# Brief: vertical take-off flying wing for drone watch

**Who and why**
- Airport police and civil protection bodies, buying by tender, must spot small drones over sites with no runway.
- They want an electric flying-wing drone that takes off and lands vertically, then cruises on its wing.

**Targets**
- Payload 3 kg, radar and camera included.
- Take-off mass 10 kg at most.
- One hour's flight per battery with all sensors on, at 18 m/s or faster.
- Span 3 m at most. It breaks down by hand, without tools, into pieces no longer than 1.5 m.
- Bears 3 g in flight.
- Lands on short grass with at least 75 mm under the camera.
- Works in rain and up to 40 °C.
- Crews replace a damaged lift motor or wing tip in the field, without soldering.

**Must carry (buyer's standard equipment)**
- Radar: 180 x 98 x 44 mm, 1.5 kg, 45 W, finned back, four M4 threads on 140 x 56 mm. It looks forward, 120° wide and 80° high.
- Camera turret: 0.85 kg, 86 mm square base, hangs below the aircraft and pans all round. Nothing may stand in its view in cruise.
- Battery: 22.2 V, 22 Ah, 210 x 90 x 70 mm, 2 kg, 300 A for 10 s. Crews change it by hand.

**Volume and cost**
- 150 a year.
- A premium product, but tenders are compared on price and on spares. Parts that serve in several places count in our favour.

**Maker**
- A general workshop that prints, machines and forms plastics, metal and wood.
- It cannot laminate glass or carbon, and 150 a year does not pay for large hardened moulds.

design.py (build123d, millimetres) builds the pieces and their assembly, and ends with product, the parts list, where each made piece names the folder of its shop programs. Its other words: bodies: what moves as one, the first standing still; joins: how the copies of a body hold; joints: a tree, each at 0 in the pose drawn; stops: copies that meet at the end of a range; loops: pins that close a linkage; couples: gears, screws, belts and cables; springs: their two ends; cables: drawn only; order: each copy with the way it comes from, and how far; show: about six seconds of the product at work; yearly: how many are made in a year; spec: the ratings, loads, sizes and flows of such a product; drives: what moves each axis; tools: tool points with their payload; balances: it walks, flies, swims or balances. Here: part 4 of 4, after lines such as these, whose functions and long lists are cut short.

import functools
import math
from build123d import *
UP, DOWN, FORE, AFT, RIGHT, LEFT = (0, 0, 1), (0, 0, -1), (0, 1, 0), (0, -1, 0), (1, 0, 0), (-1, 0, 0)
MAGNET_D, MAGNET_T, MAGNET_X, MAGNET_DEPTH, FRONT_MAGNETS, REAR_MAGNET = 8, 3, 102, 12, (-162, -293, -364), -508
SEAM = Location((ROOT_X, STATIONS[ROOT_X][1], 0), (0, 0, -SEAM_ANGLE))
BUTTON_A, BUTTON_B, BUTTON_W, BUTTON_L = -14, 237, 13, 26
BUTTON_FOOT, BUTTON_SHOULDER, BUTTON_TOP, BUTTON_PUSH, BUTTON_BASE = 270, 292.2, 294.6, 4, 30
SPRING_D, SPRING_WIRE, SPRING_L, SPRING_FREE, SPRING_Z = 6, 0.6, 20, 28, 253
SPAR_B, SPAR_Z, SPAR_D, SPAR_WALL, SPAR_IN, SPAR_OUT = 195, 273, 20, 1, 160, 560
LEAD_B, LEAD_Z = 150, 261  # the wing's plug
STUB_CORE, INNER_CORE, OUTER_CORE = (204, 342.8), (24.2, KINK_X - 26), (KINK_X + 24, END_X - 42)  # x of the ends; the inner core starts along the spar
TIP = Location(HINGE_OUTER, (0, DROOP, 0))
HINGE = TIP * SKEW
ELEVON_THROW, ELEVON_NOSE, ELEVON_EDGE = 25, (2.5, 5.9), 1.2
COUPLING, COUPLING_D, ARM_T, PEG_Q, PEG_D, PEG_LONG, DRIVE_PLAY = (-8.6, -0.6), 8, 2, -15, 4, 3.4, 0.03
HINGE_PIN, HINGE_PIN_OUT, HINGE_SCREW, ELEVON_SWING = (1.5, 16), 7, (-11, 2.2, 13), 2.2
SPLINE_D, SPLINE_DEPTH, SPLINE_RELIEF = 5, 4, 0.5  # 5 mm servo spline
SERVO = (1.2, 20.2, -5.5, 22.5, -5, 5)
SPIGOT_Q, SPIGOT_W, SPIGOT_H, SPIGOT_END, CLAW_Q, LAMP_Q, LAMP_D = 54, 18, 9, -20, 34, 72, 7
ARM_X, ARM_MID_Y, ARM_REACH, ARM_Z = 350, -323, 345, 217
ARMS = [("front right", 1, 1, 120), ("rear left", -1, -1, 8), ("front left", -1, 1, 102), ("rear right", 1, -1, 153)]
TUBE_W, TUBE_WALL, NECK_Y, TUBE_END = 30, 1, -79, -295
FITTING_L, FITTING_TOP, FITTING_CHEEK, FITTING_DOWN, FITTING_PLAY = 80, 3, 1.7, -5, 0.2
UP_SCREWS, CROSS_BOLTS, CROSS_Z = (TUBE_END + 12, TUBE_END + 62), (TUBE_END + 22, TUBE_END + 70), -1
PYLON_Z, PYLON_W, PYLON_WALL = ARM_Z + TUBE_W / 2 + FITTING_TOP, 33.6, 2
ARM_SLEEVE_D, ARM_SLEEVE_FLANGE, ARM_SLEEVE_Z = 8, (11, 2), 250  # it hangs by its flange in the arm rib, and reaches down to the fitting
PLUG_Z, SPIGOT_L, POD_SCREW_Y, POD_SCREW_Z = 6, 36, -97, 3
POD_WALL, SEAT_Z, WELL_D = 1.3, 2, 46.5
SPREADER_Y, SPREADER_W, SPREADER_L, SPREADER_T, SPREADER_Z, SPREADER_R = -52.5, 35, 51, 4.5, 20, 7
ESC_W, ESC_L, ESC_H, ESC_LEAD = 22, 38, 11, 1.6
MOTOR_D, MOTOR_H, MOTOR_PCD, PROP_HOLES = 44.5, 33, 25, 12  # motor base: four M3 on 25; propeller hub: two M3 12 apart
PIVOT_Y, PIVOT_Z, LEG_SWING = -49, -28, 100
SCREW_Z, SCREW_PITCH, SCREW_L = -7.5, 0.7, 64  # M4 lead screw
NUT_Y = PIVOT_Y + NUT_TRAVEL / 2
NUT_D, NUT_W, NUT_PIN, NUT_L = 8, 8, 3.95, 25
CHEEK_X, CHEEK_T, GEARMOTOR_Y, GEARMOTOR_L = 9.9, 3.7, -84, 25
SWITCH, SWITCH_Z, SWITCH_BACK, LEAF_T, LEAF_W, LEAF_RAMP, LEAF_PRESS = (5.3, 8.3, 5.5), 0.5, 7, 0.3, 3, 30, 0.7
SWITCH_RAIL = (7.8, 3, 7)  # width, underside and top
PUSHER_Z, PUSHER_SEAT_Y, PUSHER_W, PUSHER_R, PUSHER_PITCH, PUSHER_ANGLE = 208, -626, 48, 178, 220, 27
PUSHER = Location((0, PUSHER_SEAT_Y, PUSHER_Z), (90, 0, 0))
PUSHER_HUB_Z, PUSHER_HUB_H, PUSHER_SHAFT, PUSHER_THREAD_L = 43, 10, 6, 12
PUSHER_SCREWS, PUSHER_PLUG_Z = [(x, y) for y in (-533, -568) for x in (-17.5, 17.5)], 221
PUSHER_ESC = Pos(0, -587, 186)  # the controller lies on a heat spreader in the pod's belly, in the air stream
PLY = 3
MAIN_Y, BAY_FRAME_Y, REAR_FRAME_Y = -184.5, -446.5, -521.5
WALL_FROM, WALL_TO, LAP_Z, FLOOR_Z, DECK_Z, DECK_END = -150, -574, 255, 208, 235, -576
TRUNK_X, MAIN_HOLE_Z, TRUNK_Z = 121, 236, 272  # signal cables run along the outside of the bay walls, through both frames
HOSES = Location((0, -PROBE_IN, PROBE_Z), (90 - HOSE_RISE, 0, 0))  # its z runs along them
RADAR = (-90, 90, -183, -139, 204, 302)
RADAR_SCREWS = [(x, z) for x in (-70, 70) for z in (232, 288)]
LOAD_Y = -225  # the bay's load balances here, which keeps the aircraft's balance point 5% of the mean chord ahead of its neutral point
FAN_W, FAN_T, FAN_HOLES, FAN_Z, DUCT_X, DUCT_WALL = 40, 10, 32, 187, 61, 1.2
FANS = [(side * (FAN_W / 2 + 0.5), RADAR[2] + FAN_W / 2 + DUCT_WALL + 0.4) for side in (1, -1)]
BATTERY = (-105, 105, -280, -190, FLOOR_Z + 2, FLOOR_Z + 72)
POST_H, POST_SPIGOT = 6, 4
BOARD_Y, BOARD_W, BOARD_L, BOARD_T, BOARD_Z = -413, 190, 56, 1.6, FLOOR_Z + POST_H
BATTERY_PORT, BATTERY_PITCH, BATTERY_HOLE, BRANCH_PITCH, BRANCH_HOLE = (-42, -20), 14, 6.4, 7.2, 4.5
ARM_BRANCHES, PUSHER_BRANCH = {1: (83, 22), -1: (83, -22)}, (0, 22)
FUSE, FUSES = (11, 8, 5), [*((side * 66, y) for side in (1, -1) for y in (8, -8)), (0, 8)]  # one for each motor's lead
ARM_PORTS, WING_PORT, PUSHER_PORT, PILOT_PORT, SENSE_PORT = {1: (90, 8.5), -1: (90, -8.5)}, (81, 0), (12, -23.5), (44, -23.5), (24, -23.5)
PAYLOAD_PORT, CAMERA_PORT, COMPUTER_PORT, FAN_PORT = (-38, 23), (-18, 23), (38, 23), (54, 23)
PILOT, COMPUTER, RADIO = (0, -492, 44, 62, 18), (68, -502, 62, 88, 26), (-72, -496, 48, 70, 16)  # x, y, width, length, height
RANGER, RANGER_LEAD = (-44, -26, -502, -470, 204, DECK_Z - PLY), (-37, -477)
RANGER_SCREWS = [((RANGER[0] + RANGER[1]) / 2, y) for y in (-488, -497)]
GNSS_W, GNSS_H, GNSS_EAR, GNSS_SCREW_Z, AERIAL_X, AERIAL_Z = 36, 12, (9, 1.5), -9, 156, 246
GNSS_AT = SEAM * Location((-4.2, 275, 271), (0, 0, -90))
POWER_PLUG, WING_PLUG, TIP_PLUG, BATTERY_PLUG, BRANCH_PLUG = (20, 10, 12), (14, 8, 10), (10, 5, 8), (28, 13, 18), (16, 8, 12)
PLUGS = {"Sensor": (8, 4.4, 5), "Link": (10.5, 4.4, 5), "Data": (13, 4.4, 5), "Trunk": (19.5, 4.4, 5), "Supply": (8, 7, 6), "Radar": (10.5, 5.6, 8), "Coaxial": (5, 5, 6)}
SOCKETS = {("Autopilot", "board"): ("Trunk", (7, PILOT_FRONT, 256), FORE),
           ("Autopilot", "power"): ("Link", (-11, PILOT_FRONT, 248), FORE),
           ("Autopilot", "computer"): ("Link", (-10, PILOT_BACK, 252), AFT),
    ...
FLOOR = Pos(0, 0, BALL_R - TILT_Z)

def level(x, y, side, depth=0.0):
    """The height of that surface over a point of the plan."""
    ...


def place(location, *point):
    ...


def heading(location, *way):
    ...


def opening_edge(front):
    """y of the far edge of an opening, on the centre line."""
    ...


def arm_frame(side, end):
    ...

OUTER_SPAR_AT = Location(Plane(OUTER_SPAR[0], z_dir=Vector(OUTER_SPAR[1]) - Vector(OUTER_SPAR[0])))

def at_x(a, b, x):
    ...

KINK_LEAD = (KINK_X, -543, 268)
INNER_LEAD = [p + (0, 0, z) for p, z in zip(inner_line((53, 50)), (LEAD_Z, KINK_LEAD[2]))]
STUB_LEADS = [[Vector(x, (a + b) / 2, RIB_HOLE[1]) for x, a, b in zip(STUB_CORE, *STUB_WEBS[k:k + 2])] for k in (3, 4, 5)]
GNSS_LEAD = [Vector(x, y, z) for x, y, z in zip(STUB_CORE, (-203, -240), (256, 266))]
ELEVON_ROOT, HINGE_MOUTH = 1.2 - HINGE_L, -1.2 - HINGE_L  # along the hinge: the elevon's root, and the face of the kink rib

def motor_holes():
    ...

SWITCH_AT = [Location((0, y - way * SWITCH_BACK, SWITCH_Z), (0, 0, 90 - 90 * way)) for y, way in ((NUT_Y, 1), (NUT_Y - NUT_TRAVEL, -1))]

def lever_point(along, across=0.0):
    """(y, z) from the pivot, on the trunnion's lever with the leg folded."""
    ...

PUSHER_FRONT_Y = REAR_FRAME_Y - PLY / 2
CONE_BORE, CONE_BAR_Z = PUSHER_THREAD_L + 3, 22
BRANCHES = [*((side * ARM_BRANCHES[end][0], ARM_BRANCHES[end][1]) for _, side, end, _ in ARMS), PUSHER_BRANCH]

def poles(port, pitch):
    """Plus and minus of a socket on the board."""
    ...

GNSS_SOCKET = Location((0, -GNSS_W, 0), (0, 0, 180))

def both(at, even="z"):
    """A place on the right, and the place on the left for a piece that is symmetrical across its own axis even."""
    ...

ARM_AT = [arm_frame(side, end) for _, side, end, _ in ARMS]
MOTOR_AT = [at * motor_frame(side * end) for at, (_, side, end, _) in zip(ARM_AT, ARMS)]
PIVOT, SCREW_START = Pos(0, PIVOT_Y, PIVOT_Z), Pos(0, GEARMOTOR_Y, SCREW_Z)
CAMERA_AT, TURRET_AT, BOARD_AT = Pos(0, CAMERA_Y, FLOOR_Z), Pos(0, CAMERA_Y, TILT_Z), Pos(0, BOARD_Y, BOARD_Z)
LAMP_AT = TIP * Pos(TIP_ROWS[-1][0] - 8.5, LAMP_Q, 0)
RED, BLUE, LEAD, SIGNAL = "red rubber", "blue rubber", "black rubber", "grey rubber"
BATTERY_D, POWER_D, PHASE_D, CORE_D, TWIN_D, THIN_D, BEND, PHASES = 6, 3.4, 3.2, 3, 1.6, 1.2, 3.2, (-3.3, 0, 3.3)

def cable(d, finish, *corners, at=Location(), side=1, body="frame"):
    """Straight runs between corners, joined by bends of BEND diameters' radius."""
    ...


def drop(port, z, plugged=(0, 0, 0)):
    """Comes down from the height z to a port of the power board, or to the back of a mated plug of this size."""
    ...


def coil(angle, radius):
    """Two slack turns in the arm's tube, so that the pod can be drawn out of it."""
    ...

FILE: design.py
def arm_cables(side, end):
    at, plug_y, esc_z = arm_frame(side, end), TUBE_END + POWER_PLUG[2], SPREADER_Z - ESC_H + ESC_LEAD - 0.2
    esc_in, esc_out, spigot_y = SPREADER_Y - ESC_L / 2, SPREADER_Y + ESC_L / 2, NECK_Y - SPIGOT_L - 3
    up, down = (switch.position.Y - SWITCH[1] / 2 for switch in SWITCH_AT)
    terminal, over = SWITCH_RAIL[1] + 1.9, SWITCH_RAIL[2] + 0.6
    run = [cable(d, finish, (x, plug_y, z), (x, CROSS_BOLTS[1] + 3, z), *coil(*turns), *rest, at=at) for d, finish, x, z, turns, rest in (
        (POWER_D, RED, 5.4, PLUG_Z, (45, 14.4), [(5.4, spigot_y, esc_z), (5.4, esc_in, esc_z)]),
        (POWER_D, LEAD, -5.4, PLUG_Z, (135, 14.4), [(-5.4, spigot_y, esc_z), (-5.4, esc_in, esc_z)]),
        (2, SIGNAL, 0, PLUG_Z + 2.5, (90, 13), [(0, spigot_y, esc_z), (0, esc_in, esc_z)]),
        (THIN_D, RED, 2.5, PLUG_Z - 2.5, (315, 12), [(2.5, spigot_y, SCREW_Z), (2.5, GEARMOTOR_Y - GEARMOTOR_L, SCREW_Z)]),
        (THIN_D, LEAD, -2.5, PLUG_Z - 2.5, (225, 12), [(-2.5, spigot_y, SCREW_Z), (-2.5, GEARMOTOR_Y - GEARMOTOR_L, SCREW_Z)]),
        (TWIN_D, SIGNAL, 1, PLUG_Z, (68, 10), [(0, spigot_y, over), (0, up - 20, over), (0, up - 8, terminal), (0, up, terminal)]),
        (TWIN_D, SIGNAL, -1, PLUG_Z, (112, 10), [(0, spigot_y, terminal), (0, down, terminal)]))]
    run += [cable(PHASE_D, BLUE, (x, esc_out, esc_z), (x, esc_out + 3.4, esc_z), (x, -23.3, SEAT_Z + 4), (x, -19.9, SEAT_Z + 4), at=at) for x in PHASES]
    # From the socket up through the pylon, and along a cell of the stub's core to the board
    socket_y, z, cell = ARM_MID_Y + end * (ARM_REACH + TUBE_END - POWER_PLUG[2]), ARM_Z + PLUG_Z, STUB_LEADS[end < 0]
    plus, minus = ((side * x, y) for x, y in poles((side * ARM_BRANCHES[end][0], ARM_BRANCHES[end][1]), BRANCH_PITCH))
    for d, finish, x, dy, port, plugged in ((POWER_D, RED, -5.4, 4 * end, plus, BRANCH_PLUG), (POWER_D, LEAD, 5.4, 0, minus, BRANCH_PLUG),
                                            (CORE_D, SIGNAL, 0, -4 * end, ARM_PORTS[end], (0, 0, 0))):
        riser, inboard = (at_x(*cell, v) + (0, dy, 0) for v in (ARM_X + x, STUB_CORE[0] - 16 - dy))
        high = 257 if port[0] < ARM_BRANCHES[end][0] else 252
        run.append(cable(d, finish, (ARM_X + x, socket_y, z), (riser.X, riser.Y, z), riser, inboard,
                         (TRUNK_X + 12, BOARD_Y + 0.7 * port[1], high), *drop(port, high, plugged), side=side))
    return run


def wing_cables(side):
    wing = "right wing" if side > 0 else "left wing"
    spar = lambda a: place(SEAM, a, LEAD_B, LEAD_Z)
    tip = lambda s, q, z=0: place(HINGE, s, q, z)
    behind = SPIGOT_END + TIP_PLUG[2]
    return [cable(CORE_D, SIGNAL, spar(-WING_PLUG[2]), spar(-28), *(at_x(*STUB_LEADS[2], x) for x in (ARM_X + 25, STUB_CORE[0] - 14)),
                  (TRUNK_X + 15, BOARD_Y, 263), *drop(WING_PORT, 263), side=side),
            cable(CORE_D, SIGNAL, spar(WING_PLUG[2]), *INNER_LEAD, KINK_LEAD, tip(-40, SPIGOT_Q),
                  tip(SPIGOT_END - TIP_PLUG[2], SPIGOT_Q), side=side, body=wing),
            *(cable(THIN_D, finish, *(tip(s, q, z) for s, q in ((behind, SPIGOT_Q - 2), (7, SPIGOT_Q - 2), (7, SERVO[3]))), side=side, body=wing)
              for finish, z in ((RED, 1.25), (LEAD, 0), (SIGNAL, -1.25))),
            cable(THIN_D, RED, tip(behind, SPIGOT_Q + 1), tip(2, SPIGOT_Q + 1), place(LAMP_AT, -8, -1.2, 0), place(LAMP_AT, 0, -1.2, 0), side=side, body=wing),
            cable(THIN_D, SIGNAL, tip(behind, SPIGOT_Q + 1.8, 1.3), tip(1, SPIGOT_Q + 1.8, 1.3), place(LAMP_AT, -9, 0, 1.3), place(LAMP_AT, 0, 0, 1.3), side=side,
                  body=wing),
            cable(THIN_D, LEAD, tip(behind, SPIGOT_Q + 2.6), tip(0, SPIGOT_Q + 2.6), place(LAMP_AT, -10, 1.2, 0), place(LAMP_AT, 0, 1.2, 0), side=side,
                  body=wing)]


def trunk(side, dx, dz, y):
    """Along the outside of a bay wall, over the arms' cables, and in through the wall's rear window at y."""
    return [(side * x, y, TRUNK_Z + dz) for x, y in ((TRUNK_X + dx, -345), (TRUNK_X + dx, y))]


def tail(unit, lead, out=0):
    """The back of the plug in a unit's socket, or a point so far out from it."""
    kind, point, way = SOCKETS[unit, lead]
    return Vector(point) + Vector(way) * (PLUGS[kind][2] + out)


def arrive(unit, lead, out):
    return tail(unit, lead, out), tail(unit, lead)


def power_cables():
    socket_y, plug_back, z = PUSHER_FRONT_Y + POWER_PLUG[2], PUSHER_FRONT_Y - POWER_PLUG[2], PUSHER_PLUG_Z
    esc_in, esc_out, esc_z = (*(PUSHER_ESC.position.Y + way * ESC_L / 2 for way in (1, -1)), PUSHER_ESC.position.Z + ESC_H / 2)
    run = [cable(BATTERY_D, finish, (pole[0] + 8, BATTERY[2], 266), (pole[0] + 8, -305, 266), (pole[0], -360, 300), *drop(pole, 300, BATTERY_PLUG))
           for finish, pole in zip((RED, LEAD), poles(BATTERY_PORT, BATTERY_PITCH))]
    for finish, (x, y) in zip((RED, LEAD), poles(PUSHER_BRANCH, BRANCH_PITCH)):
        run.append(cable(POWER_D, finish, (x, socket_y, z), (x, -468, z), (x, -452, 226.5), (x, -432, 226.5), (x, -410, 253), *drop((x, y), 253, BRANCH_PLUG)))
    run.append(cable(2, SIGNAL, (7.5, socket_y, z), (7.5, -468, z), (PUSHER_PORT[0], -452, 227), *drop(PUSHER_PORT, 227)))
    run += [cable(d, finish, (x, plug_back, z), (x, plug_back - 10, z), (x, esc_in + 13, esc_z), (x, esc_in, esc_z))
            for d, finish, x in ((POWER_D, RED, 3.6), (POWER_D, LEAD, -3.6), (2, SIGNAL, 0))]
    return run + [cable(PHASE_D, BLUE, (x, esc_out, PUSHER_Z - 17.5), (x, PUSHER_SEAT_Y, PUSHER_Z - 17.5)) for x in PHASES]


def signal_cables():
    run = [cable(4, SIGNAL, *drop(PILOT_PORT, 256)[::-1], *arrive("Autopilot", "board", 19.5)),
           cable(CORE_D, RED, *drop(SENSE_PORT, 248)[::-1], *arrive("Autopilot", "power", 19.5)),
           cable(CORE_D, LEAD, *drop(COMPUTER_PORT, 250)[::-1], *arrive("Computer", "power", 12)),
           cable(CORE_D, SIGNAL, *arrive("Autopilot", "computer", 35)[::-1], *arrive("Computer", "autopilot", 12)),
           cable(3.5, LEAD, *arrive("Radio", "computer", 34)[::-1], *arrive("Computer", "radio", 19)),
           *(cable(THIN_D, finish, *(Vector(p) + (0, 1.25 * (k - 1.5), 0) for p in ((*RANGER_LEAD, RANGER[5]), *arrive("Autopilot", "range", 10))))
             for k, finish in enumerate((RED, SIGNAL, BLUE, LEAD))),
           cable(2.5, SIGNAL, *arrive("Airspeed sensor", "autopilot", 26)[::-1], (TRUNK_X, -125, MAIN_HOLE_Z), (TRUNK_X, -270, MAIN_HOLE_Z),
                 *trunk(1, -2, -1.5, -490), *arrive("Autopilot", "airspeed", 10)),
           cable(4, RED, *arrive("Radar", "power", 23)[::-1], (-TRUNK_X, -290, 232.8), (-TRUNK_X, -377, 241), (-70, -377, 241), *drop(PAYLOAD_PORT, 241)),
           cable(3.5, BLUE, *arrive("Radar", "data", 26)[::-1], (-TRUNK_X, -270, 239.2), *trunk(-1, 1.5, -3, -481), (-44, -481, 269), (-6, -530, 269),
                 *arrive("Computer", "radar", 20)),
           cable(CORE_D, RED, *arrive("Camera base", "power", 11)[::-1], *drop(CAMERA_PORT, 250)),
           cable(3.5, BLUE, *arrive("Camera base", "data", 32)[::-1], (COMPUTER[0] + 2, -410, 270), *arrive("Computer", "camera", 15))]
    for side, name in ((1, "right"), (-1, "left")):
        sided = lambda *corners: [(side * x, y, z) for x, y, z in corners]
        receiver = [place(GNSS_AT * GNSS_SOCKET, 0, PLUGS["Link"][2] + out, 0) for out in (0, 60)]
        slack = [(378, -262, 274), (420, -274, 270), (420, -244, 264)]  # a loop, so that the receiver can be drawn out and unplugged
        (x, y), z = FANS[0], FAN_Z + 5.5
        run += [cable(2.5, SIGNAL, *sided(*receiver, *slack, *(at_x(*GNSS_LEAD, v) for v in (ARM_X + 15, STUB_CORE[0] - 10)), (175, -262, 252), (TRUNK_X + 4, -300, 262)),
                      *trunk(side, 2.5, 1.5, -476), *arrive("Autopilot", f"{name} satellite", 9)),
                cable(1.8, LEAD, *sided((AERIAL_X, MAIN_Y - PLY / 2 - 3, AERIAL_Z), (AERIAL_X, -215, AERIAL_Z), (TRUNK_X + 4, -270, AERIAL_Z)),
                      *trunk(side, -2.5, 3, -486), *arrive("Radio", f"{name} antenna", 13)),
                cable(2, RED, (x + FAN_W / 2, y + 10, z), (55, y + 10, z), (80, y + 10, 199), (98, y + 10, 202), (100, -164, 222), (TRUNK_X - 3.8, -167, MAIN_HOLE_Z),
                      (TRUNK_X - 3.8, -372, MAIN_HOLE_Z), (72, -372, MAIN_HOLE_Z), *drop(FAN_PORT, MAIN_HOLE_Z), side=side)]
    return run


cables = [*power_cables(), *signal_cables(), *wing_cables(1), *wing_cables(-1), *(lead for _, side, end, _ in ARMS for lead in arm_cables(side, end))]


# ---------------------------------------------------------------- The product

WHITE, HATCH_WHITE, GREY, POD_GREY, DARK, NYLON = "#f0f0f2 paint", "#eeeeea paint", "#8e9094 plastic", "#8a8d92 plastic", "#2b2b2d paint", "#d8d8d4 plastic"
ALLOY, ANODISED, BLACK = "aluminium 6061-T6", "#2b2b2d anodised", "black plastic"
LIFT_MOTOR = "brushless outrunner motor 4014, 720 rpm/V, 22 V 800 W, 1300 W for 30 s"
PUSHER_MOTOR = "brushless outrunner motor 4014, 480 rpm/V, 22 V 800 W, M6 shaft"
LEG_MOTOR = "gear motor N20, 24 V, 1200 rpm, with M4 x 64 screw shaft"
END_SWITCH = "sealed sub-miniature micro switch with leaf, 12 V 0.1 A"
ELEVON_SERVO = "wing servo 10 mm, 7.4 V, 0.9 N m, steel gears"
COMPUTER_UNIT = "graphics computer with heat sink and fan, 12 V 16 W"
CAMERA = "day and thermal camera turret with two gimbal motors, 12 V 10 W"


def made(material, finish, *names, **more):
    return {name: {"folder": name.lower().replace(" ", "_"), "material": material, "finish": finish, **more} for name in names}


def bought(name, material, finish, grams, **more):
    return {"bought": name, "material": material, "finish": finish, "grams": grams, **more}


def carbon(name, grams):
    return bought(name, "carbon fibre", DARK, grams)


def connector(name, grams, finish=BLACK):
    return bought(name, "PA6", finish, grams)


def thread(d, start, end, male=False):
    return {"male": male, "d": d, "pitch": {2: 0.4, 3: 0.5, 4: 0.7, 6: 1}[d], "from": list(start), "to": list(end)}


def sides(*names):
    return [f"{side} {name}" for name in names for side in ("Right", "Left")]


def nth(name, k, per=1):
    """The copies of a piece that belong to module k."""
    return [f"{name}-{per * k + n + 1}" for n in range(per)]


def joined(kind, one, *others):
    return [[one, other, kind] for other in others]


def put(names, way=None, travel=40, **more):
    return {"put": [names] if isinstance(names, str) else names, **({"from": xyz(way), "travel": travel} if way else {}), **more}


def group(name, *steps):
    return {"group": name, "steps": list(steps)}


def hinge(name, on, at, axis, **more):
    return {"name": name, "type": "hinge", "on": on, "moves": name, "at": spot(at), "axis": xyz(heading(at, *axis)), **more}


def slide(name, on, at, axis, **more):
    return {**hinge(name, on, at, axis, **more), "type": "slide"}


def xyz(vector):
    return [round(v, 5) for v in vector]


def spot(at, *point):
    return xyz(place(FLOOR * at, *(point or (0, 0, 0))))


pieces = {
    **made("ASA", WHITE, "Upper shell", "Lower shell", *sides("upper skin", "lower skin")),
    **made("ASA", HATCH_WHITE, "Front hatch", "Rear hatch"),
    **made("plywood", "plywood", "Main frame", "Bay frame", "Rear frame", "Bay wall", "Floor", "Deck", "Hinge web"),
    **made("foam", "#d9d4b8 plastic", *sides("stub core", "inner core", "outer core")),
    **made("PA12", NYLON, "Hatch tongue", "Hatch catch", "Front clip", "Tail clip", "Hatch bow", "Magnet bracket", "Socket shoe", "Nose block", "Fan duct",
           *sides("hatch rail", "nose strip", "arm rib", "body rib", "root rib", "kink rib")),
    **made("PA12", "#2b2b2d plastic", *sides("pylon")),
    **made("PA12", GREY, "Elevon", "Tip", *sides("tip rib")),
    **made("PA12", POD_GREY, "Anticlockwise pod", "Clockwise pod", "Pusher pod"),
    **made("PA12", "#55575c plastic", "Wing button", "Root cap", "Battery tray", "Carrier guide", "Camera carrier"),
    **made("aluminium 6063-T6", ANODISED, "Arm tube", "Root fitting"),
    **made(ALLOY, "aluminium", "Heat spreader", "Motor sleeve"),
    **made("aluminium 7075-T6", "aluminium", "Coupling"),
    **made("aluminium 7075-T6", "aluminium", "Arm sleeve", threads=[thread(4, (0, 0, PYLON_Z - ARM_SLEEVE_Z), (0, 0, ARM_SLEEVE_FLANGE[1]))]),
    **made("aluminium 7075-T6", ANODISED, "Trunnion"),
    **made(ALLOY, ANODISED, "Propeller cap", "Probe sleeve"),
    **made(ALLOY, ANODISED, "Spinner", threads=[thread(PUSHER_SHAFT, (0, 0, 0), (0, 0, CONE_BORE - 1))]),
    **made("brass C360", "brass", "Slide nut", threads=[thread(4, (-NUT_D / 2, 0, 0), (NUT_D / 2, 0, 0))]),
    **made("acetal (POM)", "white plastic", "Pivot bush", "Hinge bush"),
    **made("stainless steel 304", "stainless steel", "Button spring"),
    **made("stainless steel 303", "stainless steel", "Pivot pin"),
    **made("rubber EPDM", "black rubber", "Foot"),
    **made("FR4", "green", "Power board"),
    "Front seal": bought("soft self-adhesive foam tape 3 x 1.5, 1.1 m", "foam", "#3a3a3c rubber", 2),
    "Rear seal": bought("soft self-adhesive foam tape 3 x 1.5, 0.7 m", "foam", "#3a3a3c rubber", 1),
    "Thumb seal": bought("soft self-adhesive foam ring 23 x 17 x 1.5", "foam", "#3a3a3c rubber", 0.1),
    "Grommet": bought("rubber grommet for a 14 hole in 3 thick, bore 11", "rubber EPDM", "black rubber", 0.6),
    "Air filter": bought("open-cell filter foam 5 thick, 82 x 38", "foam", "#3a3a3c rubber", 0.5),
    "Probe": bought("pitot-static probe 4 x 110 with drain, two 3 mm nipples", "aluminium", ANODISED, 5),
    "Pitot hose": bought("silicone hose 2.5 x 4.2, 24 long", "silicone", "clear", 0.3),
    "Frame stiffener": carbon("square carbon tube 10 x 10 x 1, 230 long", 13),
    "Socket tube": carbon("carbon tube 22 x 20.1, 350 long", 33),
    "Spar": carbon("carbon tube 20 x 18, 720 long", 66),
    "Outer spar": carbon("carbon tube 10 x 8, 357 long", 15),
    "Locating pin": carbon("carbon tube 8 x 6, 36 long", 1.2),
    "Leg": carbon("square carbon tube 20 x 20 x 0.8, 162 long", 15),
    "Lift stator": bought(LIFT_MOTOR, "steel", "#3c3c40 paint", 88, threads=[thread(3, (x, y, 0), (x, y, 5.5)) for x, y in motor_holes()]),
    "Lift rotor": bought(LIFT_MOTOR, "aluminium", "aluminium", 60,
                         threads=[thread(3, (0, y, MOTOR_H), (0, y, MOTOR_H - 6.5)) for y in (PROP_HOLES / 2, -PROP_HOLES / 2)]),
    "Lift motor bearing": bought(LIFT_MOTOR, "steel", "steel", 1),
    "Pusher stator": bought(PUSHER_MOTOR, "steel", "#3c3c40 paint", 88, threads=[thread(3, (x, y, 0), (x, y, 5.5)) for x, y in motor_holes()]),
    "Pusher rotor": bought(PUSHER_MOTOR, "aluminium", "aluminium", 68,
                           threads=[thread(PUSHER_SHAFT, (0, 0, PUSHER_HUB_Z + PUSHER_HUB_H + PUSHER_THREAD_L), (0, 0, PUSHER_HUB_Z + PUSHER_HUB_H - 2),
                                           True)]),
    "Pusher motor bearing": bought(PUSHER_MOTOR, "steel", "steel", 1),
    "Anticlockwise propeller": bought("carbon propeller 12 x 4.5, anticlockwise", "carbon fibre", "#77797e paint", 15),
    "Clockwise propeller": bought("carbon propeller 12 x 4.5, clockwise", "carbon fibre", "#77797e paint", 15),
    "Pusher propeller": bought("carbon pusher propeller 14 x 8.5", "carbon fibre", "#77797e paint", 22),
    "Speed controller": bought("sensorless speed controller, 22 V 80 A, potted, with solder tabs, current limit and signal-loss cut-out", "aluminium", BLACK, 24),
    "Gear motor": bought(LEG_MOTOR, "steel", "steel", 10),
    "Lead screw": bought(LEG_MOTOR, "steel", "steel", 5, threads=[thread(4, (0, 0, SCREW_L), (0, 0, 1), True)]),
    "End switch": bought(END_SWITCH, "PBT", BLACK, 0.5),
    "Switch leaf": bought(END_SWITCH, "stainless steel", "stainless steel", 0.1, flexible=True),
    "Servo": bought(ELEVON_SERVO, "aluminium", BLACK, 16),
    "Servo output": bought(ELEVON_SERVO, "steel", "steel", 2, threads=[thread(2, *((COUPLING[1] - SPLINE_DEPTH + s, 0, 0) for s in (0.3, 6.3)))]),
    "Status light": bought("LED status light, 7.4 V 0.3 W, with driver and control input", "PC", "clear", 1),
    "Power plug": connector("keyed plug, 2 x 60 A and 7 signal pins", 4, "yellow plastic"),
    "Power socket": connector("keyed socket, 2 x 60 A and 7 signal pins", 4, "yellow plastic"),
    "Wing plug": connector("keyed plug, 6 pins, 5 A", 1.5),
    "Wing socket": connector("keyed socket, 6 pins, 5 A", 1.5),
    "Tip plug": connector("keyed plug, 4 pins, 3 A", 0.5),
    "Tip socket": connector("keyed socket, 4 pins, 3 A", 0.5),
    "Sensor plug": connector("keyed latching plug, 4 ways at 1.25, 1 A", 0.2, "white plastic"),
    "Link plug": connector("keyed latching plug, 6 ways at 1.25, 1 A", 0.3, "white plastic"),
    "Data plug": connector("keyed latching plug, 8 ways at 1.25, 1 A", 0.3, "white plastic"),
    "Trunk plug": connector("keyed latching plug, 13 ways at 1.25, 1 A", 0.5, "white plastic"),
    "Supply plug": connector("keyed latching plug, 2 ways at 3, 5 A", 0.6),
    "Radar plug": connector("keyed plug, 2 x 15 A", 1, "yellow plastic"),
    "Coaxial plug": bought("coaxial plug MMCX, 50 ohm", "brass", "brass", 0.5),
    "Branch plug": connector("keyed plug, 2 x 60 A", 3.3, "yellow plastic"),
    "Branch socket": connector("keyed socket, 2 x 60 A, board type", 3.3, "yellow plastic"),
    "Branch fuse": bought("fast surface-mount fuse 60 A, 32 V, opens within 0.1 s at 300 A", "FR4", "white plastic", 1),
    "Battery plug": connector("shrouded anti-spark plug, 150 A, 300 A for 10 s", 12, "yellow plastic"),
    "Battery socket": connector("anti-spark socket, 150 A, 300 A for 10 s, board type", 12, "yellow plastic"),
    "Battery": bought("lithium battery pack 6S, 22.2 V 22 Ah, 300 A for 10 s, with handle, protection board, slow 150 A fuse and thermistor", "ABS", "#27406b plastic", 2000),
    "Battery strap": bought("hook-and-loop strap 20 x 400", "webbing", "#202022 plastic", 5, flexible=True),
    "Autopilot": bought("autopilot with inertial unit, 5 V 3 W", "aluminium", "#c8641e paint", 60),
    "Damper": bought("self-adhesive gel damper 10 x 8", "silicone", "#3a6fb0 rubber", 0.6),
    "Computer": bought(COMPUTER_UNIT, "aluminium", BLACK, 120),
    "Computer fan": bought(COMPUTER_UNIT, "PBT", BLACK, 13),
    "Radio": bought("mesh radio 2.2 to 2.5 GHz with heat sink, 12 V 6 W", "aluminium", "aluminium", 55),
    "Range sensor": bought("laser range sensor, 5 V 0.5 W", "ABS", BLACK, 10,
                           threads=[thread(3, (x, y, RANGER[5]), (x, y, RANGER[5] - 6.5)) for x, y in RANGER_SCREWS]),
    "Airspeed sensor": bought("air data sensor for differential and static pressure, 5 V 0.05 W", "ABS", BLACK, 4),
    "Satellite antenna": bought("satellite receiver with patch antenna and compass, 5 V 0.3 W", "ABS", BLACK, 18),
    "Radio antenna": bought("self-adhesive dipole antenna 2.2 to 2.5 GHz", "ABS", BLACK, 2),
    "Radar": bought("24 GHz scanning radar, 22 V 45 W", "aluminium", "#4a4e52 paint", 1500,
                    threads=[thread(4, (x, RADAR[2], z), (x, RADAR[2] + 10, z)) for x, z in RADAR_SCREWS]),
    "Fan": bought("axial fan 40 x 40 x 10, 12 V 1 W", "PBT", BLACK, 13),
    "Camera base": bought(CAMERA, "aluminium", "#4a4e52 paint", 330),
    "Camera yoke": bought(CAMERA, "aluminium", "#4a4e52 paint", 220),
    "Camera ball": bought(CAMERA, "aluminium", "#2f3236 paint", 300),
    "Standoff": bought("bond-on standoff M3 x 6 with spigot", "aluminium", "aluminium", 0.5, threads=[thread(3, (0, 0, POST_H), (0, 0, 0.6))]),
    # Every screw and nut on a metal thread, but for the lock nuts, is fitted with thread locker.
    **{name: {"bought": size} for name, size in {
        "Hatch magnet": "MAGNET 8x3", "Bay magnet": "MAGNET 8x3", "Fitting screw": "ISO10642 M4x16", "Key pin": "ISO2338 3x12", "Arm bolt": "ISO4762 M3x40",
        "Arm nut": "ISO10511 M3", "Thrust collar": "ISO4035 M4", "Sensor screw": "ISO7380 M3x8",
        "Pod screw": "TAPPING 2.9x9.5", "Spreader screw": "TAPPING 2.2x6.5", "Motor screw": "ISO4762 M3x10", "Keeper pin": "ISO2338 2x16",
        "Pivot clip": "DIN6799 3.2", "Hinge pin": "ISO2338 1.5x16", "Hinge screw": "TAPPING 2.2x13", "Coupling screw": "ISO4762 M2x6",
        "Antenna screw": "TAPPING 2.2x6.5", "Fan screw": "TAPPING 2.9x16",
        "Pusher insert": "INSERT M3x4", "Pusher screw": "ISO7380 M3x8", "Standoff screw": "ISO7380 M3x6", "Radar screw": "ISO7380 M4x10",
        "Camera screw": "TAPPING 2.9x9.5"}.items()},
    "Propeller screw": {"bought": "ISO7380 M3x16", "finish": "blackened steel"},
}
bodies, joins, joints, stops, loops, couples, springs, drives, modules, fitting = {"frame": []}, [], [], [], [], [], [], [], [], []

# ---- Centre body
SHELLS, WALLS = ["Upper shell-1", "Lower shell-1"], nth("Bay wall", 0, 2)
joins += joined("glue", "Upper shell-1", "Lower shell-1", "Front seal-1", "Rear seal-1", "Nose block-1", "Main frame-1", "Bay frame-1", *WALLS)
joins += joined("glue", "Lower shell-1", "Nose block-1", "Main frame-1", "Bay frame-1", "Rear frame-1", *WALLS)
joins += [[wall, other, "glue"] for wall in WALLS for other in ("Main frame-1", "Bay frame-1", "Floor-1", "Deck-1")]
joins += joined("glue", "Floor-1", "Main frame-1", "Bay frame-1", "Battery tray-1", *nth("Standoff", 0, 4))
joins += joined("glue", "Deck-1", "Bay frame-1", "Rear frame-1", *nth("Standoff", 1, 4), *nth("Standoff", 2, 4), *nth("Damper", 0, 4))
joins += joined("glue", "Autopilot-1", *nth("Damper", 0, 4))
joins += joined("glue", "Main frame-1", "Fan duct-1", *nth("Radio antenna", 0, 2)) + joined("glue", "Lower shell-1", "Fan duct-1", "Air filter-1")
joins += joined("glue", "Nose block-1", "Probe sleeve-1", "Airspeed sensor-1") + joined("glue", "Probe sleeve-1", "Probe-1")
joins += [[hose, other, "press"] for hose in nth("Pitot hose", 0, 2) for other in ("Probe-1", "Airspeed sensor-1")]
joins += joined("glue", "Bay frame-1", *nth("Frame stiffener", 0, 2))
RAILS = [f"{name}-1" for name in sides("hatch rail")]
joins += joined("glue", "Front hatch-1", "Hatch tongue-1", "Hatch catch-1", "Thumb seal-1", *RAILS)
joins += joined("glue", "Rear hatch-1", "Front clip-1", "Tail clip-1", "Hatch bow-1")
for k, holder in enumerate([*RAILS * len(FRONT_MAGNETS), "Hatch bow-1", "Hatch bow-1"]):
    joins += joined("glue", f"Magnet bracket-{k + 1}", WALLS[k % 2], f"Bay magnet-{k + 1}") + joined("glue", holder, f"Hatch magnet-{k + 1}")
    joins += joined("magnet", f"Hatch magnet-{k + 1}", f"Bay magnet-{k + 1}")
joins += joined("snap", "Upper shell-1", "Hatch catch-1", "Front clip-1", "Tail clip-1")
joins += joined("snap", "Camera carrier-1", *nth("Carrier guide", 0, 2))
BOARD_SOCKETS, BOARD_PLUGS = ([f"Battery {half}-1", *nth(f"Branch {half}", 0, len(BRANCHES))] for half in ("socket", "plug"))
BOARD_FUSES = nth("Branch fuse", 0, len(FUSES))
joins += joined("solder", "Power board-1", *BOARD_SOCKETS, *BOARD_FUSES)
joins += [[*pair, "press"] for pair in zip(BOARD_PLUGS, BOARD_SOCKETS)]  # sprung contacts hold them, and a hand pulls them
joins += joined("glue", "Power socket-5", "Rear frame-1")
KINDS = [kind for kind, _, _ in SOCKETS.values()]
UNIT_PLUGS = [f"{kind} plug-{KINDS[:k + 1].count(kind)}" for k, kind in enumerate(KINDS)]
joins += [[f"{unit}-1", name, "press"] for name, (unit, _) in zip(UNIT_PLUGS, SOCKETS)]  # each has a latch
joins += joined("tie", "Battery-1", *nth("Battery strap", 0, 2))  # closed by hook and loop

# ---- Wings
stubs, receivers = [], []
for k, side in enumerate(("Right", "Left")):
    n, name = k + 1, side.lower()
    wing, button, elevon = f"{name} wing", f"{name} button", f"{name} elevon"
    seam, hinge_at = both(SEAM, "y")[k], both(HINGE, "z")[k]
    outward, along_hinge = heading(seam, 1, 0, 0), heading(hinge_at, 1, 0, 0)
    arm_rib, body_rib, root_rib, kink_rib, tip_rib, upper, lower = (f"{side} {piece}-1" for piece in ("arm rib", "body rib", "root rib", "kink rib", "tip rib",
                                                                                                      "upper skin", "lower skin"))
    cores = [f"{side} {piece} core-1" for piece in ("inner", "outer")]
    joins += [[shell, piece, "glue"] for shell in SHELLS for piece in (arm_rib, body_rib, f"{side} stub core-1", f"{side} nose strip-1")]
    receiver = [f"Satellite antenna-{n}", f"Link plug-{KINDS.count('Link') + n}"]
    joins += joined("press", *receiver)
    joins += joined("glue", f"Socket tube-{n}", f"Socket shoe-{n}", arm_rib, body_rib)
    joins += joined("glue", f"Bay wall-{n}", f"Socket shoe-{n}", f"Carrier guide-{n}")
    joins += joined("glue", "Main frame-1", f"Socket shoe-{n}", arm_rib) + joined("glue", "Bay frame-1", arm_rib)
    joins += joined("glue", body_rib, f"Wing socket-{n}")  # like all sockets of the modules, bonded while it is mated
    joins += joined("glue", "Lower shell-1", f"{side} pylon-1")
    joins += [[skin_copy, piece, "glue"] for skin_copy in (upper, lower) for piece in (root_rib, *cores, kink_rib, tip_rib, f"Hinge web-{n}")]
    joins += joined("glue", upper, lower)
    joins += joined("glue", f"Spar-{n}", root_rib) + joined("glue", f"Outer spar-{n}", kink_rib)
    joins += joined("glue", root_rib, f"Locating pin-{n}", f"Wing plug-{n}")
    joins += joined("glue", tip_rib, f"Tip socket-{n}") + joined("snap", tip_rib, f"Tip-{n}")
    joins += joined("glue", f"Tip-{n}", f"Servo-{n}", f"Status light-{n}", f"Tip plug-{n}")
    joins += joined("glue", f"Elevon-{n}", f"Hinge pin-{n}")
    bodies[button] = [f"Wing button-{n}"]
    bodies[wing] = [upper, lower, root_rib, *cores, kink_rib, tip_rib,
                    *(f"{piece}-{n}" for piece in ("Spar", "Outer spar", "Locating pin", "Hinge web", "Wing plug", "Tip", "Servo", "Status light",
                                                   "Tip plug", "Tip socket"))]
    bodies[elevon] = [f"{piece}-{n}" for piece in ("Elevon", "Hinge pin", "Hinge bush", "Hinge screw", "Coupling", "Coupling screw", "Servo output")]
    seat = both(SEAM * Pos(BUTTON_A, BUTTON_B, SPRING_Z), "x")[k]
    joints += [slide(button, "frame", seat, UP, range=[-BUTTON_PUSH, 0]),
               slide(wing, "frame", both(SEAM * Pos(0, SPAR_B, SPAR_Z), "y")[k], RIGHT, range=[0, SPAR_IN + 10], comes_out=True, after={button: -BUTTON_PUSH},
                     holds_by=[root_rib, f"Wing button-{n}"]),
               hinge(elevon, wing, hinge_at, (1 - 2 * k, 0, 0), range=[-ELEVON_THROW, ELEVON_THROW])]
    stops += [{"joint": button, "at": -BUTTON_PUSH, "between": [f"Wing button-{n}", body_rib]}, {"joint": wing, "at": 0, "between": [root_rib, body_rib]}]
    springs += [{"copy": f"Button spring-{n}", "from": ["frame", spot(seat)], "to": [button, spot(seat, 0, 0, SPRING_L)]}]
    drives += [{"joint": elevon, "by": [f"Servo-{n}", f"Servo output-{n}"], "rated": 0.5, "peak": 0.9, "speed": 400}]
    stubs += [group(f"{name} stub", put(f"Socket tube-{n}"), put(arm_rib, outward, 200), put(body_rib, outward), put(f"Socket shoe-{n}", -outward),
                    put(f"Wing socket-{n}", outward),
                    put(nth("Arm sleeve", 2 * k, 2) + nth("Arm sleeve", 3 - 2 * k, 2), UP, 80)), put(f"@{name} stub", (1 - 2 * k, 0, 0), 60)]
    receivers += [group(f"{name} receiver", put(receiver[0]), put(receiver[1], -outward)), put(f"@{name} receiver", outward, 60), put(f"Antenna screw-{n}", outward)]
    along_spar = heading(both(OUTER_SPAR_AT, "x")[k], 0, 0, 1)
    modules += [group(f"{name} wing frame", put(f"Spar-{n}"), put(root_rib, -outward, SPAR_IN + 40),
                      put(kink_rib, outward, 60),
                      put(f"Outer spar-{n}", along_spar), put(tip_rib, along_spar), put([f"Locating pin-{n}", f"Wing plug-{n}"], -outward),
                      put(f"Tip socket-{n}", along_hinge)),
                group(f"{name} tip", put(f"Tip-{n}"), put([f"Servo-{n}", f"Servo output-{n}"], -along_hinge), put(f"Tip plug-{n}", -along_hinge),
                      put(f"Status light-{n}", heading(both(TIP)[k], 1, 0, 0)), put(f"Coupling-{n}", -along_hinge), put(f"Coupling screw-{n}", -along_hinge)),
                group(elevon, put(f"Elevon-{n}"), put(f"Hinge pin-{n}", -along_hinge)),
                group(wing, put(lower), put(cores, UP, 80), put(f"@{name} wing frame", UP, 80), put(f"Hinge web-{n}", UP), put(upper, UP, 80),
                      put(f"Hinge bush-{n}", along_hinge, 10),
                      put(f"@{elevon}", path=[xyz(heading(hinge_at * Rot(0, 0, -ELEVON_SWING), HINGE_PIN_OUT, 0, 0)), xyz(heading(hinge_at, 0, -60, 0))],
                          turn={"at": spot(hinge_at, HINGE_MOUTH - 2.5, 0, 0), "axis": xyz(heading(hinge_at, 0, 0, -1)), "angle": ELEVON_SWING}),
                      put(f"Hinge screw-{n}", along_hinge), put(f"@{name} tip", along_hinge))]
    fitting += [put(f"@{wing}", outward, SPAR_IN + 20, aside={f"Wing button-{n}": [0, 0, -BUTTON_PUSH]})]

# ---- Arms
for k, (name, side, end, _) in enumerate(ARMS):
    n, at, hand = k + 1, ARM_AT[k], "Anticlockwise" if side * end > 0 else "Clockwise"
    pod, blades, pylon = f"{hand} pod-{k % 2 + 1}", f"{hand} propeller-{k % 2 + 1}", "Right pylon-1" if side > 0 else "Left pylon-1"
    rotor, leg, nut, lead = (f"{name} {body}" for body in ("rotor", "leg", "nut", "screw"))
    out, over, shaft = heading(at, *FORE), heading(at, *RIGHT), heading(MOTOR_AT[k], *UP)
    joins += joined("glue", f"Root cap-{n}", f"Arm tube-{n}", f"Power plug-{n}", f"Key pin-{n}")
    joins += joined("glue", pylon, f"Power socket-{n}")
    joins += joined("glue", f"Heat spreader-{n}", f"Speed controller-{n}")
    joins += joined("press", pod, *nth("Pivot bush", k, 2))
    joins += joined("glue", f"Lead screw-{n}", f"Thrust collar-{n}")  # high-strength thread locker
    joins += joined("glue", pod, *nth("End switch", k, 2))
    joins += joined("glue", f"Leg-{n}", f"Trunnion-{n}", f"Foot-{n}")
    joins += joined("glue", "Right arm rib-1" if side > 0 else "Left arm rib-1", *nth("Arm sleeve", k, 2))
    joins += joined("snap", f"Pivot pin-{n}", f"Pivot clip-{n}")
    bodies[rotor] = [f"Lift rotor-{n}", blades, f"Propeller cap-{n}", *nth("Propeller screw", k, 2)]
    bodies[leg] = [f"{piece}-{n}" for piece in ("Trunnion", "Leg", "Foot")]
    bodies[nut], bodies[lead] = [f"Slide nut-{n}"], [f"Lead screw-{n}", f"Thrust collar-{n}"]
    joints += [hinge(rotor, "frame", MOTOR_AT[k], (0, 0, side * end)), hinge(leg, "frame", at * PIVOT, RIGHT, range=[0, LEG_SWING], lifted=True),
               slide(nut, "frame", at * Pos(0, NUT_Y, SCREW_Z), AFT), hinge(lead, "frame", at * SCREW_START, FORE)]
    loops += [{"between": [leg, nut], "type": "slot", "at": spot(at, 0, NUT_Y, SCREW_Z), "axis": xyz(over), "along": xyz(heading(at, 0, *lever_point(1)))}]
    couples += [{"follows": lead, "drive": nut, "ratio": 360 / SCREW_PITCH, "between": [f"Lead screw-{n}", f"Slide nut-{n}"]}]
    stops += [{"joint": leg, "at": LEG_SWING, "between": [f"Trunnion-{n}", pod]}]
    drives += [{"joint": rotor, "by": [f"Lift stator-{n}", f"Lift rotor-{n}"], "rated": 0.55, "peak": 0.95, "speed": 78000},
               {"joint": leg, "by": [f"Gear motor-{n}", f"Lead screw-{n}"], "rated": 0.4, "peak": 0.65, "speed": 30}]
    modules += [group(leg, put(f"Trunnion-{n}"), put(f"Leg-{n}", -out), put(f"Foot-{n}", -out)),
                group(f"{name} leg drive", put([f"Gear motor-{n}", f"Lead screw-{n}"]), put(f"Thrust collar-{n}", out, SCREW_L + 5)),
                group(f"{name} arm", put(pod), *(put(bush, path=[xyz(over * way * 6), [0, 0, -20]]) for bush, way in zip(nth("Pivot bush", k, 2), (-1, 1))),
                      *(put(list(pair), DOWN) for pair in zip(nth("End switch", k, 2), nth("Switch leaf", k, 2))),
                      put(f"Slide nut-{n}", path=[xyz(out * 6.8), [0, 0, -40]]), put(f"@{name} leg drive", -out, 110), put(f"Keeper pin-{n}", DOWN),
                      put(f"@{leg}", heading(at, 0, *lever_point(-1)), 50), put(f"Pivot pin-{n}", over), put(f"Pivot clip-{n}", DOWN, 10),
                      put(f"Speed controller-{n}", UP), put(f"Heat spreader-{n}", UP), put(nth("Spreader screw", k, 2), UP),
                      put([f"Lift stator-{n}", f"Lift rotor-{n}", *nth("Lift motor bearing", k, 2)], shaft), put(nth("Motor sleeve", k, 4), -shaft),
                      put(nth("Motor screw", k, 4), -shaft),
                      put(f"Arm tube-{n}", -out, 50), put(nth("Pod screw", k, 2)[0], over), put(nth("Pod screw", k, 2)[1], -over), put(f"Root cap-{n}", -out, 90),
                      put([f"Power plug-{n}", f"Key pin-{n}"], -out),
                      put(blades, shaft), put(f"Propeller cap-{n}", shaft), put(nth("Propeller screw", k, 2), shaft))]
    fitting += [put(f"Power socket-{n}", out), put(f"Root fitting-{n}", DOWN), put(nth("Fitting screw", k, 2), DOWN),
                put(f"@{name} arm", out, FITTING_L + 20), put(nth("Arm bolt", k, 2), over, 50), put(nth("Arm nut", k, 2), -over)]

# ---- Pusher and camera
joins += joined("glue", "Heat spreader-5", "Speed controller-5")
joins += joined("glue", "Pusher pod-1", "Power plug-5") + joined("press", "Pusher pod-1", *nth("Pusher insert", 0, 4))  # inserts set in hot
bodies.update({"pusher": ["Pusher rotor-1", "Pusher propeller-1", "Spinner-1"], "camera pan": ["Camera yoke-1"], "camera tilt": ["Camera ball-1"]})
joints += [hinge("pusher", "frame", PUSHER, UP), hinge("camera pan", "frame", TURRET_AT, UP),
           hinge("camera tilt", "camera pan", TURRET_AT, LEFT, range=[-45, 80])]
drives += [{"joint": "pusher", "by": ["Pusher stator-1", "Pusher rotor-1"], "rated": 0.6, "peak": 0.95, "speed": 54000},
           {"joint": "camera pan", "by": ["Camera base-1", "Camera yoke-1"], "rated": 0.2, "peak": 0.3, "speed": 120},
           {"joint": "camera tilt", "by": ["Camera yoke-1", "Camera ball-1"], "rated": 0.2, "peak": 0.3, "speed": 120}]

HINGE_LIP = opening_edge(True) + 3  # the front hatch tips about this line as its tongue comes out
order = [
    group("skeleton", put("Bay wall-1"), put(["Floor-1", "Deck-1"], LEFT), put("Bay wall-2", LEFT), put("Rear frame-1", DOWN), put("Power socket-5", AFT, 70),
          put(["Main frame-1", "Bay frame-1"], UP, 200), *stubs,
          *(put([f"Carrier guide-{k + 1}", *nth("Magnet bracket", 0, 8)[k::2]], path=[[way * 14, 0, 0], [0, 0, 140]]) for k, way in enumerate((-1, 1))),
          put(["Battery tray-1"], path=[[0, 0, 140]]), put([*nth("Bay magnet", 0, 8), *nth("Standoff", 0, 12)], UP, 140), put(nth("Grommet", 0, 4), FORE, 10),
          put(nth("Frame stiffener", 0, 2), FORE, 10), put(nth("Radio antenna", 0, 2), AFT, 10)),
    group("pusher pod", put("Pusher pod-1"), put(nth("Pusher insert", 0, 4), UP),
          put(["Pusher stator-1", "Pusher rotor-1", *nth("Pusher motor bearing", 0, 2)], AFT), put(nth("Motor sleeve", 4, 4), FORE, 10),
          put(nth("Motor screw", 4, 4), FORE, 12), put("Speed controller-5", DOWN), put("Heat spreader-5", DOWN), put(nth("Spreader screw", 4, 2), DOWN),
          put("Power plug-5", FORE), put("Pusher propeller-1", AFT), put("Spinner-1", AFT)),
    group("camera", put("Camera carrier-1"), put(["Camera base-1", "Camera yoke-1", "Camera ball-1"], UP, 140), put(nth("Camera screw", 0, 4), UP)),
    group("front hatch", put("Front hatch-1"), put("Thumb seal-1", DOWN), put(["Hatch tongue-1", "Hatch catch-1", *RAILS], DOWN), put(nth("Hatch magnet", 0, 6), DOWN)),
    group("rear hatch", put("Rear hatch-1"), put(["Front clip-1", "Tail clip-1", "Hatch bow-1"], DOWN), put(nth("Hatch magnet", 3, 2), DOWN)),
    group("nose", put("Nose block-1"), put("Probe-1", path=[[0, -120, 0]]), put("Probe sleeve-1", FORE, 100), put(nth("Pitot hose", 0, 2), heading(HOSES, *UP)),
          put("Airspeed sensor-1", heading(HOSES, *UP))),
    group("power board", put("Power board-1"), put([*BOARD_SOCKETS, *BOARD_FUSES], UP)),
    *modules,
    put("Lower shell-1"), put([f"{name}-1" for name in sides("stub core", "nose strip")], UP, 100), put("@skeleton", UP, 200), put("@nose", UP, 100),
    put(["Fan duct-1", "Air filter-1"], UP, 180), put(nth("Button spring", 0, 2), UP, 60), put(nth("Wing button", 0, 2), UP),
    put("Upper shell-1", UP, 150), put(["Right pylon-1", "Left pylon-1"], DOWN), *receivers,
    *fitting[2:], put("@pusher pod", AFT, 150), put(nth("Pusher screw", 0, 4), UP, 100),
    put("@power board", path=[[0, 0, 10], [0, 6, 0], [0, 0, 140]]), put(["Computer-1", "Computer fan-1"], path=[[0, 0, 3], [-5, 0, 0], [0, 0, 120]]),
    put("Radio-1", UP, 120), put(nth("Standoff screw", 0, 12), UP, 130),
    put("Range sensor-1", DOWN, 60), put(nth("Sensor screw", 0, 2), UP, 100), put(nth("Damper", 0, 4), UP, 120), put("Autopilot-1", UP, 120),
    put(nth("Fan", 0, 2), UP, 160), put(nth("Fan screw", 0, 4), UP, 160),
    put("Radar-1", UP, 160), put(nth("Radar screw", 0, 4), AFT, 20), put("@camera", UP, 280), put("Battery-1", UP, 160),
    put(nth("Battery strap", 0, 2), in_place="tied"), put(BOARD_PLUGS, path=[[0, 0, 12], [0, 6, 0], [0, 0, 100]]),
    *(put(name, path=[xyz(Vector(way) * (40 if way == FORE else 4.5)), [0, 0, 130]]) for name, (_, _, way) in zip(UNIT_PLUGS, SOCKETS.values())),
    *fitting[:2], put(["Front seal-1", "Rear seal-1"], UP), put("@rear hatch", UP),
    put("@front hatch", path=[[0, -8, 4.4], [0, 0, 60]], turn={"at": spot(Pos(0, HINGE_LIP, level(0, HINGE_LIP, 1))), "axis": LEFT, "angle": 2.5}),
]

ROTORS, LEGS = [f"{arm[0]} rotor" for arm in ARMS], [f"{arm[0]} leg" for arm in ARMS]
product = {
    "name": "VTOL flying wing drone", "yearly": 150, "balances": True,
    "pieces": pieces, "bodies": bodies, "joins": joins, "joints": joints, "stops": stops, "loops": loops, "couples": couples, "springs": springs,
    "drives": drives, "cables": cables, "order": order,
    # The rating of the whole bay, radar and camera included, at the point where its load must balance. Without the radar, ballast goes on its four screws.
    "tools": [{"on": "Floor-1", "at": spot(Pos(0, LOAD_Y, FLOOR_Z)), "payload_kg": 3}],
    "show": [{"move": {**dict.fromkeys(LEGS, LEG_SWING), **dict.fromkeys(ROTORS, 720)}, "seconds": 1.5},
             {"move": {**dict.fromkeys(LEGS, 0), **dict.fromkeys(ROTORS, 2160), "pusher": 720}, "seconds": 1.5},
             {"move": {"pusher": 1800, "right elevon": ELEVON_THROW, "left elevon": -ELEVON_THROW, "camera pan": 120, "camera tilt": 60}, "seconds": 1},
             {"move": {"pusher": 2880, "right elevon": -ELEVON_THROW, "left elevon": ELEVON_THROW, "camera pan": -60, "camera tilt": -20}, "seconds": 1},
             {"move": {"pusher": 3600, "right elevon": 0, "left elevon": 0, "camera pan": 0, "camera tilt": 0, **dict.fromkeys(ROTORS, 2880)}, "seconds": 1}],
    # 4.8 kg empty, with one battery, the radar and the camera; the power is that of hover
    "spec": {"size": [2690, None, None], "grams": 9150, "volts": 22.2, "watts": 2200},
}
